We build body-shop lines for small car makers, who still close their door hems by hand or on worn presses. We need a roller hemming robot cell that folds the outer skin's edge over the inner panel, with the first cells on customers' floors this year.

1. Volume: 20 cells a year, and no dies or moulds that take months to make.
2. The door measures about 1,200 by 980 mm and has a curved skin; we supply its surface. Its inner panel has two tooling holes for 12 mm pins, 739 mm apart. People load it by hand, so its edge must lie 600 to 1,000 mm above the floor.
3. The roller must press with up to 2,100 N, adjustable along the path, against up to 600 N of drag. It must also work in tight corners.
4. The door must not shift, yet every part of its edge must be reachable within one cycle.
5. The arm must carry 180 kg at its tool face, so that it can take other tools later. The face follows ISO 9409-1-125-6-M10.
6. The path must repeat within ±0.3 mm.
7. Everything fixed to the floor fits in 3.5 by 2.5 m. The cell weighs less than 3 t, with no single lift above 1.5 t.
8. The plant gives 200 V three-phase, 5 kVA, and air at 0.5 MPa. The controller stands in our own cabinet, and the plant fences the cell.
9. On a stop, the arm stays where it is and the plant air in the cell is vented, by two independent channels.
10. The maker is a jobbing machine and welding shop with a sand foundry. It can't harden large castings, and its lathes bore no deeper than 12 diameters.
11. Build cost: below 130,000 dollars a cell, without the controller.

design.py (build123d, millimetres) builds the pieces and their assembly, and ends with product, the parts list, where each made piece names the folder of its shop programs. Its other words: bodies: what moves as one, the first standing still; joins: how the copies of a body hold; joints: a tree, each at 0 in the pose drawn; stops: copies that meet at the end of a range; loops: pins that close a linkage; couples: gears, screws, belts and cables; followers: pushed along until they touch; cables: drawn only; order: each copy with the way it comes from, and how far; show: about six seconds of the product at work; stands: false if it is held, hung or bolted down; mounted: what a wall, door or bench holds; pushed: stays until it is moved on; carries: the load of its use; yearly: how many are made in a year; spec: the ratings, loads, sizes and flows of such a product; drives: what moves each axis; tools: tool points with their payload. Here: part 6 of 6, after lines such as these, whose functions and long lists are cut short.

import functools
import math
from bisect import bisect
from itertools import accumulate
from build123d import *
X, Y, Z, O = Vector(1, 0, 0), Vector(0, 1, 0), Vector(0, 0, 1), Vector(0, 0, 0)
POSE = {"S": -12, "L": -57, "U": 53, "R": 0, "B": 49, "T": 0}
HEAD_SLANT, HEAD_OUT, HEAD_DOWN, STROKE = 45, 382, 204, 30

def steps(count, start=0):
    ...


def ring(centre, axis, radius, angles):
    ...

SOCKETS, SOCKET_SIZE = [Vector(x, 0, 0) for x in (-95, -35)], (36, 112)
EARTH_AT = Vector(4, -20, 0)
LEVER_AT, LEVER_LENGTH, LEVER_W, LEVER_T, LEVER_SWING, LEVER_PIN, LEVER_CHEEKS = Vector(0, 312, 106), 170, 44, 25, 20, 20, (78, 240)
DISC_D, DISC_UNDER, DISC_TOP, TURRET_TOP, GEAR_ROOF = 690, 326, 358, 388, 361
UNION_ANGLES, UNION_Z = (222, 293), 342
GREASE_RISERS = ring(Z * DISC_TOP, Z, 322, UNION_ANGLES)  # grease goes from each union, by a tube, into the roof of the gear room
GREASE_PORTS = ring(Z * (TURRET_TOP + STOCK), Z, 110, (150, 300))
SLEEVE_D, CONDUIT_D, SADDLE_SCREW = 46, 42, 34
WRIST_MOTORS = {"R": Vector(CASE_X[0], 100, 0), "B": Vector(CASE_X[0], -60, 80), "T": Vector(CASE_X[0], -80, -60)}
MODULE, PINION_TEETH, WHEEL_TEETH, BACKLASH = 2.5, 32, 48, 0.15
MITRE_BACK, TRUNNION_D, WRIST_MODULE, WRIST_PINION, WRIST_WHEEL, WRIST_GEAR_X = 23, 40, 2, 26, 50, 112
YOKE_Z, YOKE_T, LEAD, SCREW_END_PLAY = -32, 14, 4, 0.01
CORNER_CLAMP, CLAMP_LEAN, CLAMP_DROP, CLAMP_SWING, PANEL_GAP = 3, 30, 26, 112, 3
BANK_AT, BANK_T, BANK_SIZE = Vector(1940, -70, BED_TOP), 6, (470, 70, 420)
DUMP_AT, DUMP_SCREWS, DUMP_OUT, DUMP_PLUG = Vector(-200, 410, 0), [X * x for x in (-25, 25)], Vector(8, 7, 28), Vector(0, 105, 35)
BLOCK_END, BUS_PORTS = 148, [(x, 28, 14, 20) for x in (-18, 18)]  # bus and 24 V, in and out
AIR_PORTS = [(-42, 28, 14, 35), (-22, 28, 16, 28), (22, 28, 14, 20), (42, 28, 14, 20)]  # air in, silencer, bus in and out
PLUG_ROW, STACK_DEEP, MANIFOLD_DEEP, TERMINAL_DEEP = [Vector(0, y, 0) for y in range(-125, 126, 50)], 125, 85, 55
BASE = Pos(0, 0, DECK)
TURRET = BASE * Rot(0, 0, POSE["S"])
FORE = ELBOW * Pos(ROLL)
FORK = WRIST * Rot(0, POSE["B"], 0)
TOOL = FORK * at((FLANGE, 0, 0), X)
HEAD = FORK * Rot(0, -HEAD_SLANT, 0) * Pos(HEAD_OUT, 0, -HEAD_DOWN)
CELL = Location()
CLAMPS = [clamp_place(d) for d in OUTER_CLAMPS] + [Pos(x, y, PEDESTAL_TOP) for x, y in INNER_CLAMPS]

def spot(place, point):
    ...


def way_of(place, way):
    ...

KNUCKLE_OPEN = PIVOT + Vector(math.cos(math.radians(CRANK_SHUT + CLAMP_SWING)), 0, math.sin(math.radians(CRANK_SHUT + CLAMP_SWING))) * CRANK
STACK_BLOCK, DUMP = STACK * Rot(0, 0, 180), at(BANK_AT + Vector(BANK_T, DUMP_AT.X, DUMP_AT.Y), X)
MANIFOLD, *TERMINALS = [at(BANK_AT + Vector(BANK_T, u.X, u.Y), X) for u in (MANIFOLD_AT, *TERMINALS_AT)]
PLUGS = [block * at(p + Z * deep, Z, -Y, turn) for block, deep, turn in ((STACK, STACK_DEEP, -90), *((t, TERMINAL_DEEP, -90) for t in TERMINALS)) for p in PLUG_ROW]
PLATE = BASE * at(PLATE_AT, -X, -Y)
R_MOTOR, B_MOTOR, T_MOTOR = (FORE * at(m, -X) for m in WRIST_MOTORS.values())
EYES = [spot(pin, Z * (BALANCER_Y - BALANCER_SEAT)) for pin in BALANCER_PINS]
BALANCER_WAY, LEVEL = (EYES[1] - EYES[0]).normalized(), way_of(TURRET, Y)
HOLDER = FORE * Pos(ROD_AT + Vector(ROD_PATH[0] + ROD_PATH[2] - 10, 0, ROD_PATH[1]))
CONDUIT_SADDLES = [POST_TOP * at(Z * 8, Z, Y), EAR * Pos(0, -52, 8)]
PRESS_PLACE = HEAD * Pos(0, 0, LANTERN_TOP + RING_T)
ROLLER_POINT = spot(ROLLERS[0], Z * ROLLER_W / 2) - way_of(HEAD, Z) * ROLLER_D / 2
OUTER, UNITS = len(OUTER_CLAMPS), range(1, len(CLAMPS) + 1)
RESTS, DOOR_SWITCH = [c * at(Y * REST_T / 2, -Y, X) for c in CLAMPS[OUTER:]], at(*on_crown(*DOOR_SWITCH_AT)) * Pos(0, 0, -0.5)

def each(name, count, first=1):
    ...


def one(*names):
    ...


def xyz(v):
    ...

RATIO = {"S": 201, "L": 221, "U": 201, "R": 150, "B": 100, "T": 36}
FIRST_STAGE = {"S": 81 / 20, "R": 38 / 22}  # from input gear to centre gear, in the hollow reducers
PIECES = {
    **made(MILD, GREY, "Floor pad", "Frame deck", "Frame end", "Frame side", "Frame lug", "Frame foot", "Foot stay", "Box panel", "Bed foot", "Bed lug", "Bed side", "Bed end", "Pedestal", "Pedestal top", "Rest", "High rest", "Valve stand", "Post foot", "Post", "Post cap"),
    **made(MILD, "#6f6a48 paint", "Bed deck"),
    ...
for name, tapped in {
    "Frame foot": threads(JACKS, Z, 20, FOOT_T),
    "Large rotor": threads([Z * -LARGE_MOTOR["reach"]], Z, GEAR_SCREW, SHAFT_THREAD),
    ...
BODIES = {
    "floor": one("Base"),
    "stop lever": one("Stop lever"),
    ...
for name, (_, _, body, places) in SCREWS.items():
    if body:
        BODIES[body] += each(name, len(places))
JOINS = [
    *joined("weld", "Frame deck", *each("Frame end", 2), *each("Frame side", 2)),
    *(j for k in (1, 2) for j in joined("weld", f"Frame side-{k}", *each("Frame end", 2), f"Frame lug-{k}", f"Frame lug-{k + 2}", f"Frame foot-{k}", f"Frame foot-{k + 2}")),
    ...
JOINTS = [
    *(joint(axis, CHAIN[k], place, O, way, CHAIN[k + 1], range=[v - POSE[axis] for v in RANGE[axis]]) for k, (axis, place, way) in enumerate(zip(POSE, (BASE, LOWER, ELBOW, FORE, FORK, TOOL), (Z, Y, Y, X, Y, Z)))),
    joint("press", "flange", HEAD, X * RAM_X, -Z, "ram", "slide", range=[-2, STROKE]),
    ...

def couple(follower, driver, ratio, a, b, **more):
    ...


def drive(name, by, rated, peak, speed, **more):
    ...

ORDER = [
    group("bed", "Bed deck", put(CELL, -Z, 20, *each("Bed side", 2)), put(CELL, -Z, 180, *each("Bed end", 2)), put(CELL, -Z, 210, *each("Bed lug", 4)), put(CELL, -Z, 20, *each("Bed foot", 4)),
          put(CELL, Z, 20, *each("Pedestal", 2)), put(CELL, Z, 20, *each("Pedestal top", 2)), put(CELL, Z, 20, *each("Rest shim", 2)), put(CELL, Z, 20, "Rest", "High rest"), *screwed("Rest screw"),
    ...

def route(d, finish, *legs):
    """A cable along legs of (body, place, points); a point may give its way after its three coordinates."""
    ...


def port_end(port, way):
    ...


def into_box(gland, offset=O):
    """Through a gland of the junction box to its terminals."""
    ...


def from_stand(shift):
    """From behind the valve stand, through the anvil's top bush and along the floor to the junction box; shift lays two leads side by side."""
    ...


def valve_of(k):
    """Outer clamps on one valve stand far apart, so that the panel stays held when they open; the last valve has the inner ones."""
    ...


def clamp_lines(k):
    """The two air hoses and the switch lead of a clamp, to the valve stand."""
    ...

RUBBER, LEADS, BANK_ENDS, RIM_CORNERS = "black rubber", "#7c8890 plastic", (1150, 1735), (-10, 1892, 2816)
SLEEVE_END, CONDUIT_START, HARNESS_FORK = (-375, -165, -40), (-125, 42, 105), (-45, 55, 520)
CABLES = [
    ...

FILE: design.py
    *(route(d, RUBBER, ("elbow", place, [(x, y, z, 0, 0, 1), (x, y, z + reach)]), ("elbow", FORE, [(-390 - reach, (m.Y - 165) / 2, m.Z / 2 + 5), SLEEVE_END]))
      for place, m in zip((R_MOTOR, B_MOTOR, T_MOTOR), WRIST_MOTORS.values()) for d, x, y, z, reach in ((11, 42, -22, 223, 120), (7, 0, 0, 226, 185))),
    route(16, RUBBER, ("elbow", FORE, [SLEEVE_END, (-345, -60, 10), (-320, 45, 85), (-200, 42, 82), CONDUIT_START])),
    route(CONDUIT_D, "#232326 rubber",
          ("elbow", FORE, [(*CONDUIT_START, 0, 0, 1), (-185, 25, 265)]), ("forearm", FORE, [(-40, 8, 362), (150, 2, 380)]), ("forearm", CONDUIT_SADDLES[0], [(0, 20, CONDUIT_D / 2 + 5, 0, -1, 0), (0, -20, CONDUIT_D / 2 + 5, 0, -1, 0)]),
          ("forearm", FORE, [(555, 0, 302), (745, 0, 348)]), ("forearm", HOLDER, [(-20, 0, 102, 1, 0, 0), (20, 0, 102, 1, 0, 0)]), ("forearm", FORE, [(1241, 0, 333), (1478, 0, 252)]),
          ("fork", FORK, [(185, -60, 425), (255, -130, 380), (165, -135, 280), (44, -125, 188), (75, -114, 138)]), ("flange", CONDUIT_SADDLES[1], [(0, -18, CONDUIT_D / 2 + 5, 0, 1, 0), (0, 80, CONDUIT_D / 2 + 5, 0, 1, 0)])),
    *(route(d, RUBBER, ("flange", CONDUIT_SADDLES[1], [(dx, 80, CONDUIT_D / 2 + 5, 0, 1, 0), (dx, 135, 30)]), ("flange", PRESS_PLACE, [(dx - 90, -66, -40), (-122, dx - 24, 4), (-80, dx / 2, 22, 1, 0, 0)])) for d, dx in ((11, -6), (7, 8))),
    route(12, LEADS, ("floor", PLATE, [(SOCKETS[1].X, -25, -22, 0, 0, -1)]), ("floor", BASE, [(-480, -20, 50), (-300, -50, 45), (-110, -70, 0, 0.3, 0, -1)]), ("floor", CELL, [(-60, -200, 60), (10, -480, 45), (45, -600, 90)]), into_box(4)),
    *(route(6, LEADS, ("floor", STACK_BLOCK, [port_end(port, 1)]), ("floor", CELL, [(-135 - port[0], -560, 38 + dx), (-30, -625, 66 + dx)]), into_box(3, X * dx)) for port, dx in zip(BUS_PORTS, (4, -4))),
    *(route(6, LEADS, ("floor", plug, [(34, 0, 14, 1, 0, 0), (75, 0, 55)]), ("floor", CELL, [(-150, -670, 75 + 4 * k), (-40, -600, 80 + 4 * k)]), into_box(k // 3, ring(O, Y, 4, steps(3))[k % 3])) for k, plug in enumerate(PLUGS[: len(PLUG_ROW)])),
    route(10, LEADS, ("floor", MANIFOLD, [port_end(AIR_PORTS[2], 1), (22, 235, 32)]), ("floor", CELL, [BANK_AT + Vector(0, -90, BANK_SIZE[2] + 30)]), from_stand(4), into_box(2)),
    route(7, LEADS, ("floor", DUMP, [(*DUMP_PLUG, 0, 1, 0), (25, 140, 10), (70, 90, -35)]), from_stand(-5), into_box(5, X * 3)),
    route(4, LEADS, ("floor", DOOR_SWITCH, [(0, 0, -30, 0, 0, -1)]), ("floor", CELL, [(1130, -360, 600), (1200, -360, 300), (1170, -340, 120), (1000, -300, 10), (800, -290, 8), (190, -430, 8), (140, -580, 50)]), into_box(5, X * -4)),
    route(12, RUBBER, ("floor", DUMP, [(*DUMP_OUT, 0, -1, 0)]), ("floor", MANIFOLD, [port_end(AIR_PORTS[0], -1)])),
    *(route(6, LEADS, ("floor", a, [port_end(port, 1), (port[0] + 55, BLOCK_END + 72, 28)]), ("floor", b, [port_end(BUS_PORTS[0], -1)])) for a, port, b in zip((MANIFOLD, TERMINALS[0]), (AIR_PORTS[3], BUS_PORTS[1]), TERMINALS)),
    route(4, "green plastic", ("floor", PLATE, [(SOCKETS[1].X, -42, -22, 0, 0, -1), (-15, -40, -46), (EARTH_AT.X, EARTH_AT.Y - 10, -2, 0, 0, 1)])),
    *(route(8, RUBBER, ("turret", TURRET, [(*(riser + Z * 16), 0, 0, 1), *way, (*(port + Z * 16), 0, 0, -1)]))
      for riser, port, way in zip(GREASE_RISERS, GREASE_PORTS, ([(-275, -170, 412), (-290, -40, 408), (-215, 45, 420), (-125, 55, 440)], [(122, -245, 412), (95, -170, 415), (66, -122, 440)]))),
    *(line for k in UNITS for line in clamp_lines(k)),
]


def arm_to(angles, seconds, **more):
    return {"move": {axis: round(a - POSE[axis], 1) for axis, a in zip(POSE, angles)}, "seconds": seconds, **more}


GIVING_WAY = [k for k in UNITS if valve_of(k) == valve_of(6)]
SHOW = [
    {"move": {f"clamp {k}": CLAMP_SWING for k in UNITS if k not in GIVING_WAY}, "seconds": 0.7},
    arm_to((-19.4, -3.7, 47.9, -5.2, -14.9, 11.4), 1.2),
    arm_to((-18.9, 2.8, 48.9, -2.2, -22.4, 8.7), 0.4),
    {"move": {"press": 22}, "seconds": 0.3},
    arm_to((-17.6, 2.8, 46.1, -25.5, -15.2, 22.6), 0.4, steady=True),
    arm_to((-10.0, 2.0, 46.8, -14.6, -14.6, 13.0), 0.5, steady=True),
    arm_to((-0.9, 1.6, 50.4, 9.2, -25.1, -4.0), 0.5, steady=True),
    arm_to((8.4, 3.6, 51.0, 22.7, -34.9, -10.9), 0.5, steady=True),
    {"move": {"press": 0, **{f"clamp {k}": CLAMP_SWING for k in GIVING_WAY}}, "seconds": 0.4},
    arm_to((9.0, -6.8, 51.2, 31.5, -26.0, -20.6), 0.4),
    arm_to(POSE.values(), 1.2),
    {"move": {f"clamp {k}": 0 for k in UNITS}, "seconds": 0.6},
]

product = {
    "name": "Roller hemming robot cell",
    "yearly": 20,
    "pieces": PIECES,
    "bodies": BODIES,
    "joins": JOINS,
    "joints": JOINTS,

    "stops": [{"joint": "press", "at": -2, "between": one("Buffer", "Thrust housing")}, {"joint": "press", "at": STROKE, "between": one("Yoke", "Head body")},
              *({"joint": "stop lever", "at": a, "between": one("Stop lever", "Base")} for a in (0, 2 * LEVER_SWING))],
    "followers": [{"joint": "stop lever", "between": one("Stop lever", "Stop dog"), "pushed": True}],
    "loops": [{"between": ["balancer rod", "lower arm"], "at": xyz(EYES[1]), "axis": xyz(LEVEL)}, *({"between": [f"piston {k}", f"clamp {k}"], "at": xyz(spot(c, KNUCKLE_OPEN)), "axis": xyz(way_of(c, Y))} for k, c in zip(UNITS, CLAMPS))],
    "couples": [
        *(couple(f"{axis} centre gear", axis, RATIO[axis] / stage, f"{axis} centre gear", f"{axis} reducer {output}", unit=True) for (axis, stage), output in zip(FIRST_STAGE.items(), ("carrier", "case"))),
        *(couple(f"{axis} rotor", f"{axis} centre gear", -stage, f"{axis} input gear", f"{axis} centre gear", unit=True) for axis, stage in FIRST_STAGE.items()),
        *(couple(f"{axis} rotor", axis, -RATIO[axis], f"{axis} input gear", f"{axis} reducer case", unit=True) for axis in "LU"),
        couple("bend input", "B", RATIO["B"], "B input shaft", "B reducer case", unit=True),
        couple("bend shaft", "bend input", 1, "Bend mitre pinion", "Bend mitre gear"),
        # The wrist is coupled: the B and T rotors also turn with R, and the cross shaft with B, which the controller adds
        couple("B rotor", "bend shaft", -WHEEL_TEETH / PINION_TEETH, "Bend pinion", "Bend wheel"),
        couple("twist input", "T", RATIO["T"], "T input shaft", "T reducer carrier", unit=True),
        couple("side shaft", "twist input", -WRIST_WHEEL / WRIST_PINION, "Wrist pinion", "Wrist wheel"),
        couple("cross shaft", "side shaft", 1, "Twist mitre gear-2", "Twist mitre gear-3"),
        couple("twist shaft", "cross shaft", 1, "Twist mitre pinion", "Twist mitre gear-1"),
        couple("T rotor", "twist shaft", -WHEEL_TEETH / PINION_TEETH, "Twist pinion", "Twist wheel"),
        couple("press rotor", "press", 360 / LEAD, "Ball screw", "Ball nut", unit=True),
    ],
    "drives": [
        # With the full payload at full reach L carries 9300 N m, of which the balancer takes 4980 and the drive 4320
        *(drive(axis, [f"Large motor-{k}", f"Large rotor-{k}"], rated, 2.5 * rated, speed, brake=True) for k, (axis, rated, speed) in enumerate((("S", 4900, 125), ("L", 5400, 115), ("U", 4900, 125)), 1)),
        drive("R", one("Wrist motor", "Wrist rotor"), 1000, 2500, 182, brake=True),
        drive("B", one("Wrist motor-2", "Wrist rotor-2"), 1000, 2500, 175, brake=True, **{"with": "R"}),
        drive("T", one("Wrist motor-3", "Wrist rotor-3"), 618, 1545, 265, brake=True, **{"with": "B"}),  # and with R
        drive("press", one("Press motor", "Press rotor"), 2770, 6000, 300, brake=True),  # at the nut; the roller guides and their wipers take about 60 N
        *(drive(f"clamp {k}", [f"Air cylinder-{k}", f"Piston rod-{k}"], 30, 36, 200) for k in UNITS),  # when shut, at 0.5 and 0.6 MPa; the clamps of one valve move together
    ],
    "tools": [{"on": "Tool flange-1", "at": xyz(TOOL.position), "payload_kg": 180}],
    "cables": CABLES,
    "order": ORDER,
    "show": SHOW,
    "carries": [{"on": ["Anvil-1"], "newtons": 3000}],
    "stands": False,
    "mounted": each("Floor pad", 4) + each("Anchor", 8) + each("Bed foot", 4),
    "spec": {
        "grams": 2420000,  # the arm 1020 kg and the jig 960 kg, with an estimate of 440 kg for the floor frame and the head
        "volts": 200,
        "watts": 5000,
        # The clamps' air runs only through bought valves, hoses and cylinders
        "flows": [{"of": "grease", "bar": 3, "in": xyz(spot(TURRET, out * (DISC_D / 2 - 15) + Z * UNION_Z)), "out": xyz(spot(TURRET, riser + Z * 12)), "bore": 4} for out, riser in zip(ring(O, Z, 1, UNION_ANGLES), GREASE_RISERS)],
        "loads": [{"on": "Roller-1", "newtons": 2100, "way": xyz(way_of(HEAD, Z)), "at": xyz(ROLLER_POINT)}],
        "work": [{"drive": "press", "by": "motor", "out": "press", "travel": STROKE + 2, "newtons": 2100, "rated": 2770}],
    },
}
